We build wet benches for semiconductor cleaning, and need a 90° elbow fitting with a male pipe thread to join chemical tube to valves, pumps and filters.
Fitters install it in cramped plumbing bays and reopen the tube joint for service.

1. Volume is 30,000 a year. Aim for a delivered cost under USD 10 each, tooling apart.
2. It screws into a female 3/8-18 NPT port to ASME B1.20.1. Fitters use thread tape.
3. It takes fluoropolymer tube, 9.525 mm outside and 6.35 mm bore. Fitters can cut, heat and shape tube ends on site.
4. The tube joint must open and close again, and allow retightening after hot running.
5. It carries HF, hydrochloric, sulphuric and nitric acid, peroxide, ammonia, potassium hydroxide and ultrapure water. It must shed no metal ions. The outside sees acid fumes and splashes.
6. Pressure is 10 bar at 20 °C and 3 bar at 150 °C.
7. At 4 l/min of water it may lose no more than 0.05 bar.
8. No blind pockets may hold chemical after a flush.
9. Installed, it must stay within 50 mm of the port's axis and 40 mm above the port's face, not counting the tube.
10. It must bear 20 N sideways where the tube enters, at room temperature. Tubes are clipped in service.
11. Fitters carry 13 mm open spanners. Whatever is undone for service should turn by gloved hand.

**Design reasoning**

The chemistry and the 150 °C settle the material first. Metal is out on ions and fumes. Polypropylene is too soft at 150 °C, and PVDF does not stand strong caustic. That leaves the fully fluorinated plastics. PTFE does not flow in an injection mould, so it would have to be machined. PFA resists the same list and can be moulded, so both the wetted piece and whatever holds the tube are unfilled PFA. It is a soft material, with a yield of about 14 MPa at room temperature, and it creeps. Most of the design follows from that.

**Sealing a soft tube next to its bore**

An O-ring would need an elastomer that survives the whole list hot, and its groove is a pocket. A gripping ferrule adds a third piece and leaves a gap round the tube's end. A weld cannot be reopened. The fitters can heat tube ends, so I flare the tube over a nose on the body and let a nut pinch the tube's own wall against a cone at the nose's tip. The seal then sits close to the bore, and the flare cannot pull back through the nut's 9.8 mm hole.

The nose is 10.8 mm across and 11.5 mm long. It stretches the tube's bore by 10.8/6.35 = 1.7 times, hence the heat. The wall is 1.59 mm, so the flare is at most about 14.2 mm outside. It has to pass through the nut's thread, which decides that thread. A 5/8-11 thread would have crests at about 13.4 mm and foul the flare. A 5/8-20 thread has them at 14.5 mm and clears it. Its lead angle is 1.27/(π × 15.05), or 1.5°, well under the friction angle, so the nut stays where it is set.

I set the nut by torque, 0.9 N·m. With friction of 0.1 the thrust is 900/(0.20 + 0.87 + 0.65) = 520 N, the terms being lead, thread friction and seat friction in mm. With friction of 0.2 it is about 280 N. The nose's section is π(5.4² − 3.33²) = 57 mm², so it carries up to 9 MPa. A 45° cone would squeeze the nose inward with a force equal to the thrust. At 60° to the axis the inward push is 0.58 of it, about 300 N, so I take 60°.

The contact ring is the tightest spot. Through the tube's wall the nut's seat faces the cone from radius 4.15 to 5.4 mm, 38 mm² seen along the axis, which gives 7 to 14 MPa. Both edges are rounded by 0.5 mm so as not to cut the tube, and the strictly flat overlap is only about 23 mm². On that alone the pressure would be 12 to 23 MPa. The plastic therefore beds in until the rounded edges share the load. The upper figure is past the 14 MPa yield, so this stays open: the bedding-in needs testing, cold and hot, and if it doesn't settle, the torque must fall, as the seat already faces the cone out to its rim.

The tube's wall stops the nut. Without a tube the seat would travel 1.59/sin 60° = 1.8 mm further before touching the cone, and that is the reserve for retightening. In the working position 6.8 mm of full thread is engaged, 5.3 turns. Shear in the body's thread is 520/(π × 14.5 × 5.3 × 0.84), about 2.6 MPa.

**A corner that also takes the spanner**

The flow limit sets the bore. At 4 l/min a 6.35 mm bore runs at 2.1 m/s and, with a loss factor of about 1.5, loses 0.03 bar. A 5 mm bore would lose nearly 0.09 bar. I keep the tube's bore through the corner and let it open by draft to 6.7 mm at the nose's tip. Towards the port it widens through a 3 mm cone to a 10 mm mouth. This cores out the pipe thread and leaves no dead end.

The body has to be turned into the port, then held while the nut is tightened about the other axis. A hexagon on the pipe leg does only the first job. Instead I put an L-shaped flat pad on each side of the corner, 12.8 mm across the pair. A 13 mm spanner can then work about either leg's axis.

The necks are 12 mm across. With a bore of about 6.5 mm their second moment of area is 930 mm⁴. The side load of 20 N acts 43.6 mm from the pipe's axis, so the pipe neck sees 20 × 43.6 × 6/930 = 5.6 MPa. I put the limit at 30 N, which gives 8.4 MPa. Pipe make-up is limited to 1.5 N·m: 4.8 MPa in shear, equivalent to about 8.4 MPa in tension. If a fitter tightens the nut without holding the pads, the pipe neck bends at about 5.8 MPa.

The envelope keeps the legs short. The flare leg is 38 mm: neck, plain band, 9.8 mm of nut thread, then the nose. The pipe leg is 28.5 mm. One turn past hand-tight about 7.5 mm of it is in the port, which leaves the tube's axis 21 mm above the face and the nut's ribs 8 mm clear.

**Two mouldings, two ways to form a thread**

Milling the body needs a block of at least 46.6 × 36.4 × 17.2 mm, which is 63 g of costly resin, when the whole fitting weighs about 30 g. At 30,000 a year and under USD 10, I injection-mould both pieces and machine nothing.

The body's mould parts in the plane of both legs, and its halves form both outside threads. A slide along each leg carries a core pin. A parting seam across the sealing cone would leak, so a separate sleeve in the flare slide forms the nose in one piece round. This asks for 0.5° of draft on the nose and in the port, and 0.25° in the flare bore. The gate goes on the 3.2 mm plain band behind the nut thread. The wall is thick there, about 4.6 mm, and no seal is near.

The nut's thread is inside, so its core unscrews. The thread runs out into a chamber wide enough for the flare and narrow enough for the core to leave through the thread. Eight ribs give a grip, and keep the nut from turning with the core.

PFA's shrinkage is the tooling risk. Figures run from 2 to nearly 5%, and a thread pitch cut wrong in steel cannot be put right. A plaque of the chosen resin is moulded and measured before any steel is cut.

There are no bought parts. The site supplies tube and PTFE tape, and needs a flaring mandrel of the nose's shape and two torque spanners.

**Putting it together**

At the factory both pieces are washed, and the nut is run on to about a turn short of the cone, which it then guards. On site the nut comes off and the taped body goes into the port, hand-tight plus about one turn, ending at the wanted direction. The nut slides on the tube closed end first. The tube is flared, cooled and pushed on the nose, and the nut is tightened with a spanner holding the pads.

**Against the brief**

1. Cost: not costed. Two moulded pieces, no machining and 30 g of resin serve it. The process suits the volume.
2. Port: met, 3/8-18 NPT with a 1:16 taper. Sealing within 1.5 N·m is to be tested.
3. Tube: met at nominal size, where the nut's hole clears it by 0.27 mm on diameter. The tolerances of tube and moulding must be set against that before tooling.
4. Reopening and retightening: 1.8 mm of travel remains, so retightening is met. The number of remakes is to be tested. Creep lowers the seal's pressure, so the nut needs retightening after hot running.
5. Media and ions: met by material, PFA throughout. Extraction is to be tested.
6. Pressure: at 10 bar the highest hoop stress is about 2.8 MPa, at the pipe thread's root. The thinner lead-in has liquid on both sides. I rate the fitting above the brief, at 15.5 bar up to 24 °C and 5.2 bar at 150 °C. At 15.5 bar this stress is 4.3 MPa. At 5.2 bar it is 1.4 MPa, but the hot rating isn't shown until the resin maker's creep strength at 150 °C is set against it. Sealing at both ratings is to be tested.
7. Flow: met by calculation, about 0.03 bar. The loss factor is an estimate, and the limit holds up to a factor of 2.2.
8. Pockets: none in the passage. Narrow rings remain between the nose's tip and the seal, and round the pipe end inside the port, so flushing is to be tested. Both are blind, and the need stays open. The tip must be reshaped if its ring doesn't flush. The port's ring comes with any NPT joint, and the buyer has yet to say whether it may stay.
9. Room: met, 44.5 mm from the port's axis, at the nut's rounded edge, and about 34 mm above its face, or 35 mm if the port is a turn tight.
10. Side load: to be tested. The nominal stress is 5.6 MPa against 14, but the small blend in the crook between the legs, 1 mm in radius, raises it locally. A load square to both legs also twists the pipe joint with 20 × 43.6 = 870 N·mm, and whether the taped thread holds its direction is to be tested. The necks are the weak spot, and clips remain necessary.
11. Tools: the pads take the 13 mm spanner. The nut needs 0.9 N·m at a radius of 12.4 mm, about 73 N at the ribs. That is firm for a wet glove and is to be tested. A hand can't measure that torque, nor an open spanner the pipe's 1.5 N·m, so a torque spanner made to the ribs, with a gap to pass the tube, and a 13 mm torque spanner must be specified before release.

design.py (build123d, millimetres) builds the pieces and their assembly, and ends with product, the parts list, where each made piece names the folder of its shop programs. Its other words: bodies: what moves as one, the first standing still; joints: a tree, each at 0 in the pose drawn; stops: copies that meet at the end of a range; order: each copy with the way it comes from, and how far; show: about six seconds of the product at work; stands: false if it is held, hung or bolted down; mounted: what a wall, door or bench holds; comes_out: pulls right out; part_of: the larger machine; yearly: how many are made in a year; spec: the ratings, loads, sizes and flows of such a product.

FILE: design.py
"""PFA male elbow, 3/8 in flared tube to 3/8 NPT: a moulded body and its flare nut.

The installer flares the tube and pushes it over the body's nose. The nut's seat then presses the
tube's wall on the nose's cone, which seals next to the bore. The nut stops on the tube with travel
left, so it is set by torque, 0.9 N m, and can be retightened after heat. Its fine thread locks itself.
The tube needs its own support: the necks bear about 30 N sideways at the nut's end, and 1.5 N m of make-up.
"""
from math import atan, cos, degrees, radians, tan

from build123d import *


INCH = 25.4
DRAFT_ANGLE = 0.5
DRAFT = tan(radians(DRAFT_ANGLE))
BLEND_R = 0.5
EDGE_R = 0.3

# Corner of the body; the legs' lengths count from where their axes cross
NECK_D = 12  # the outside of the corner is a ball of this size
BORE_D = 1 / 4 * INCH  # the tube's bore, and the passage at its narrowest
BORE_DRAFT = tan(radians(0.25))  # on the polished flare pin, so that the tip's bore stays near the tube's
PAD_FLATS = 12.8  # the two pads take a 13 mm spanner, with room for the moulding's scatter
PAD_W = 6.5
PAD_REACH = 4.5  # to the centres of the round ends
PAD_DRAFT = 3
PAD_INSIDE_R = 1
CROOK_R = 1

# Pipe leg: 3/8-18 NPT to ASME B1.20.1
PIPE_LEG = 28.5
NPT_D = 0.675 * INCH
NPT_E0 = 0.612 * INCH  # pitch diameter at the end face
NPT_PITCH = INCH / 18
NPT_TAPER = 1 / 16
NPT_FLAT = 0.1 * NPT_PITCH  # at crest and root
NPT_FLANK = tan(radians(30))
NPT_DEPTH = (NPT_PITCH / 2 - NPT_FLAT) / NPT_FLANK
NPT_TURNS = 11  # with those that the two chamfers take away
NPT_L = NPT_TURNS * NPT_PITCH
NPT_LEAD_IN = 2.4
NPT_RUN_OUT = 2
NECK_BLEND_R = 2  # from the threaded end into the neck, outside and inside
PORT_D = 10
PORT_RIM_R = 1
PORT_L = 11.5  # cores the whole thread out to an even wall
PORT_CONE_L = 3  # narrows to the bore

# Flare leg: the nose for 3/8 x 1/4 in tube, and 5/8-20 UN to ASME B1.1
FLARE_LEG = 38
TIP_D = 7.7
CONE_ANGLE = 60  # of sealing cone and seat, to the axis: blunt, so that the thrust runs along the nose's wall
CONE = tan(radians(CONE_ANGLE))
NOSE_D = 10.8  # carries the nut's thrust; the flaring mandrel has the nose's shape
NOSE_L = 11.5
NOSE_ROOT = FLARE_LEG - NOSE_L
UN_D = 5 / 8 * INCH
UN_PITCH = INCH / 20
UN_PLAY = 0.2  # comes off the body's thread, on its diameter
BODY_UN_D = UN_D - UN_PLAY
UN_L = 9.8
UN_CHAMFER = 0.8
LAND_L = 3.2  # plain band behind the thread, which takes the gate

# Nut, outside
NUT_L = 27.5
NUT_D = 23
NUT_END_R = 3
RIM_CHAMFER = 0.6
RIBS = 8
RIB_D = 25.2
RIB_W = 4.2
RIB_L = 22.7
RIB_RAMP = 35  # degrees to the axis

# Nut, inside
HOLE_D = 9.8  # slides over 3/8 in tube
HOLE_LIP_R = 0.8
HOLE_L = 4.4
SEAT_D = HOLE_D + 2 * HOLE_L * DRAFT
SEAT_Z = NUT_L - HOLE_L
SEAT_W = 1.4  # radial: through the tube's wall the seat faces the cone out to its rim
CHAMBER_D = 14.35  # clears the thickest flare (14.2); its core passes the thread's crests (14.5)
THREAD_END = 14.5  # from the mouth
CHAMBER_Z = THREAD_END + UN_CHAMFER
MOUTH_D = 17.6  # clears the body's plain band and the gate's stub on it
MOUTH_L = 2.8

# Assembly, as sold: no tube in it, and the nut about a turn short of the cone
AXIS_Z = RIB_D / 2
NUT_AT = 15.5  # corner to the nut's mouth
NUT_TURN = 14
TO_SEAT = NUT_AT + SEAT_Z - FLARE_LEG + (SEAT_D - TIP_D) / 2 / CONE
TO_FREE = NOSE_ROOT - NUT_AT - MOUTH_L  # the threads part


def corners(sketch, *points):
    """The sketch's vertices at these points."""
    return [sketch.vertices().sort_by_distance(point)[0] for point in points]


def quarter_ball(d):
    """What joins two legs of diameter d round the outside of the corner."""
    with BuildPart() as ball:
        with BuildSketch(Plane.XZ):
            Circle(d / 2)
            split(bisect_by=Plane.YZ)
        revolve(axis=Axis.Z, revolution_arc=90)
    return ball.part


def passage():
    """The wetted room: two drafted bores that meet in a round corner, with no dead end."""
    bore, port = BORE_D / 2, PORT_D / 2
    throat = PIPE_LEG - PORT_L - PORT_CONE_L
    wide, narrow = (port - PORT_L * DRAFT, PORT_L - PIPE_LEG), (bore + throat * DRAFT, -throat)
    with BuildPart() as room:
        add(quarter_ball(BORE_D))
        with BuildSketch():
            Polygon((0, 0), (0, bore), (-FLARE_LEG, bore + FLARE_LEG * BORE_DRAFT), (-FLARE_LEG, 0), align=None)
        revolve(axis=Axis.X)
        with BuildSketch() as half:
            Polygon((0, 0), (0, -PIPE_LEG), (port, -PIPE_LEG), wide, narrow, (bore, 0), align=None)
            fillet(corners(half, wide, narrow), NECK_BLEND_R)
        revolve(axis=Axis.Y)
    return room.part


def pipe_groove():
    """The right-hand NPT groove, which runs out through the chamfers at both ends."""
    cone = atan(NPT_TAPER / 2)
    root, high = (NPT_E0 - NPT_DEPTH) / 2, NPT_DEPTH + NPT_FLAT / 2
    narrow, wide = NPT_FLAT / 2, NPT_FLAT / 2 + high * NPT_FLANK
    with BuildPart() as groove:
        with BuildLine():
            for z in (turn * NPT_PITCH for turn in range(NPT_TURNS)):
                Helix(NPT_PITCH / cos(cone), NPT_PITCH, root + z * tan(cone), (0, 0, z), cone_angle=degrees(cone))
        with BuildSketch(Plane.XZ):
            Polygon((root, -narrow), (root + high, -wide), (root + high, wide), (root, narrow), align=None)
        sweep(is_frenet=True)
    return Plane((0, -PIPE_LEG, 0), x_dir=(0, 0, -1), z_dir=(0, 1, 0)) * groove.part


def make_body():
    """The flare leg points to -x, the pipe leg to -y."""
    neck, un, nose, tip = NECK_D / 2, BODY_UN_D / 2, NOSE_D / 2, TIP_D / 2
    pipe, crest = NPT_D / 2, (NPT_E0 + NPT_DEPTH) / 2
    with BuildPart() as body:
        add(quarter_ball(NECK_D))

        # Flare leg: neck, plain band and nut thread, step, nose and sealing cone
        back = UN_L + LAND_L - NOSE_ROOT
        foot, step = (back + UN_CHAMFER, neck), (-NOSE_ROOT, nose + NOSE_L * DRAFT)
        brow = ((nose - tip) / CONE - FLARE_LEG, nose)
        with BuildSketch() as leg:
            Polygon((0, 0), (0, neck), foot, (back + UN_CHAMFER, un - UN_CHAMFER), (back, un),
                    (UN_CHAMFER - NOSE_ROOT, un), (-NOSE_ROOT, un - UN_CHAMFER), step, brow,
                    (-FLARE_LEG, tip), (-FLARE_LEG, 0), align=None)
            fillet(corners(leg, foot, step, brow), BLEND_R)
        revolve(axis=Axis.X)

        # Pipe leg: the crests rise 1 in 16 to the pipe's diameter
        back, taper_l = NPT_L - NPT_RUN_OUT - PIPE_LEG, 2 * (pipe - crest) / NPT_TAPER
        rim, foot = (crest - NPT_LEAD_IN, -PIPE_LEG), (neck, back + pipe - neck)
        with BuildSketch() as leg:
            Polygon((0, 0), (0, -PIPE_LEG), rim, (crest + NPT_LEAD_IN * NPT_TAPER / 2, NPT_LEAD_IN - PIPE_LEG),
                    (pipe, taper_l - PIPE_LEG), (pipe, back), foot, (neck, 0), align=None)
            fillet(corners(leg, rim), PORT_RIM_R)
            fillet(corners(leg, foot), NECK_BLEND_R)
        revolve(axis=Axis.Y)
        add(pipe_groove(), mode=Mode.SUBTRACT)

        # L-shaped pads, above and below
        with BuildSketch() as pad:
            SlotCenterPoint((-PAD_REACH / 2, 0), (0, 0), PAD_W)
            SlotCenterPoint((0, -PAD_REACH / 2), (0, 0), PAD_W)
            fillet(corners(pad, (-PAD_W / 2, -PAD_W / 2)), PAD_INSIDE_R)
        extrude(amount=PAD_FLATS / 2, both=True, taper=PAD_DRAFT)
        fillet(body.faces().filter_by(Plane.XY).edges(), EDGE_R)

        # Blend in the crook between the legs
        fillet([e for e in body.edges() if e.distance_to((-neck, -neck, 0)) < EDGE_R], CROOK_R)

        add(passage(), mode=Mode.SUBTRACT)
    return body.part


def nut_room():
    """The inside of the nut, from below: mouth, thread, flare chamber, relief, seat and tube hole."""
    mouth, un, chamber, seat = MOUTH_D / 2, UN_D / 2, CHAMBER_D / 2, SEAT_D / 2
    rim_r, rim_z = seat + SEAT_W, SEAT_Z - SEAT_W / CONE
    relief_z = rim_z + chamber - rim_r  # a 45 degree groove round the seat cores out the thick corner
    with BuildPart() as room:
        with BuildSketch(Plane.XZ) as half:
            Polygon((0, 0), (mouth + MOUTH_L * DRAFT, 0), (mouth, MOUTH_L - mouth + un), (un, MOUTH_L), (un, THREAD_END),
                    (chamber + (relief_z - CHAMBER_Z) * DRAFT, CHAMBER_Z), (chamber, relief_z), (rim_r, rim_z),
                    (seat, SEAT_Z), (HOLE_D / 2, NUT_L), (0, NUT_L), align=None)
            fillet(corners(half, (un, THREAD_END), (seat, SEAT_Z)), BLEND_R)
            fillet(corners(half, (chamber, relief_z), (rim_r, rim_z)), EDGE_R)
        revolve(axis=Axis.Z)
    return room.part


def grip_rib():
    """One rib with soft edges, on the +y side, from the mouth to a ramp behind the nut's rounded end."""
    top, ramp = RIB_D / 2, tan(radians(RIB_RAMP))
    with BuildPart() as rib:
        for z in (0, RIB_L, NUT_L):
            fall = abs(z - RIB_L) * DRAFT
            with BuildSketch(Plane.XY.offset(z)) as outline:
                with Locations((0, NUT_D / 2)):
                    Rectangle(RIB_W - 2 * fall, RIB_W)
                Circle(top - fall, mode=Mode.INTERSECT)
                fillet(outline.vertices().group_by(Axis.Y)[-1], EDGE_R)
        loft(ruled=True)
        with BuildSketch(Plane.XZ):
            Polygon((0, 0), (top + RIB_L * ramp, 0), (0, RIB_L + top / ramp), align=None)
        revolve(axis=Axis.Z, mode=Mode.INTERSECT)
    return rib.part


def make_nut():
    """The mouth lies on z = 0. The nut is widest where the ribs' ramps begin, and drafted both ways from there."""
    barrel, fall, rib = NUT_D / 2, RIB_L * DRAFT, grip_rib()
    end = (barrel - (NUT_L - RIB_L) * DRAFT, NUT_L)
    with BuildPart() as nut:
        with PolarLocations(0, RIBS):
            add(rib)

        # Barrel
        with BuildSketch(Plane.XZ) as half:
            Polygon((0, 0), (barrel - fall - RIM_CHAMFER, 0), (barrel - fall, RIM_CHAMFER), (barrel, RIB_L), end,
                    (0, NUT_L), align=None)
            fillet(corners(half, end), NUT_END_R)
        revolve(axis=Axis.Z)

        add(nut_room(), mode=Mode.SUBTRACT)
        fillet(nut.faces().sort_by(Axis.Z)[-1].inner_wires().edges(), HOLE_LIP_R)
    return nut.part


if __name__ == "__main__":
    assembly = Compound(children=[
        Location((0, 0, AXIS_Z)) * make_body(),  # Elbow body-1
        Location((-NUT_AT, 0, AXIS_Z), (-NUT_TURN, -90, 0)) * make_nut(),  # Flare nut-1
    ])

# The pipe thread tapers 1 in 16 and is modelled; it is listed at its largest diameter
PIPE_THREAD = {"male": True, "d": NPT_D, "pitch": NPT_PITCH, "from": [0, -PIPE_LEG, 0], "to": [0, NPT_L - PIPE_LEG, 0]}
# d is the standard's basic size; the body's thread, crests and flanks alike, is smaller by the allowance
BODY_THREAD = {"male": True, "d": UN_D, "allowance": UN_PLAY, "pitch": UN_PITCH,
               "from": [-NOSE_ROOT, 0, 0], "to": [UN_L - NOSE_ROOT, 0, 0]}
# The nut's thread runs out through its cone into the chamber, so that the core screws out freely
NUT_THREAD = {"male": False, "d": UN_D, "pitch": UN_PITCH, "from": [0, 0, MOUTH_L], "to": [0, 0, CHAMBER_Z]}
SEATED, FREE = 360 * TO_SEAT / UN_PITCH, -360 * TO_FREE / UN_PITCH
BAR_UP_TO_C = {24: 15.5, 93: 9.2, 121: 6.9, 150: 5.2, 175: 3.4}
RATED_BAR = BAR_UP_TO_C[24]
RATED_C = [-40, 175]
NUT_NM = 0.9
NATURAL_PFA = "translucent white plastic"

product = {
    "name": "PFA male elbow fitting, 3/8 in flare x 3/8 NPT",
    "yearly": 30000,
    "pieces": {
        "Elbow body": {"folder": "elbow_body", "material": "PFA", "finish": NATURAL_PFA, "threads": [BODY_THREAD, PIPE_THREAD]},
        "Flare nut": {"folder": "flare_nut", "material": "PFA", "finish": NATURAL_PFA, "threads": [NUT_THREAD]},
    },
    "bodies": {"body": ["Elbow body-1"], "nut": ["Flare nut-1"]},
    "joints": [{"name": "tighten", "type": "screw", "on": "body", "moves": "nut", "at": [-NUT_AT, 0, AXIS_Z],
                "axis": [1, 0, 0], "pitch": UN_PITCH, "range": [FREE, SEATED], "comes_out": True}],
    # The empty fitting's stop; in use the tube's wall stops the nut about 1.8 mm sooner
    "stops": [{"joint": "tighten", "at": SEATED, "between": ["Flare nut-1", "Elbow body-1"]}],
    # The nut passes over the nose and is then screwed on, about six turns
    "order": [{"put": ["Elbow body-1"]}, {"put": ["Flare nut-1"], "from": [-1, 0, 0], "travel": NUT_L}],
    "show": [{"move": {"tighten": FREE}, "seconds": 3}, {"move": {"tighten": SEATED}, "seconds": 3}],
    "stands": False,
    "mounted": ["Elbow body-1"],  # by its taped pipe thread, in the machine's port
    "part_of": "chemical line of a wet bench",
    "spec": {
        "mates": [["Elbow body-1", "3/8 NPT", [0, -PIPE_LEG, AXIS_Z], [0, -1, 0]],
                  ["Elbow body-1", "flare 3/8", [-FLARE_LEG, 0, AXIS_Z], [-1, 0, 0]]],
        "wetted": ["Elbow body-1"],
        "meets": ["HF", "HCl", "H2SO4", "HNO3", "H2O2", "NH4OH", "KOH", "ultrapure water"],
        "bar": RATED_BAR,
        "bar_up_to_c": BAR_UP_TO_C,
        "range_c": RATED_C,
        "celsius": RATED_C,
        "grams": 30,
        "flows": [{"of": "acid", "bar": RATED_BAR, "in": [0, 1 - PIPE_LEG, AXIS_Z], "out": [1 - FLARE_LEG, 0, AXIS_Z],
                   "bore": BORE_D}],
        "loads": [{"in": "Elbow body-1", "bar": RATED_BAR}, {"joint": "tighten", "newton_metres": NUT_NM}],
    },
}
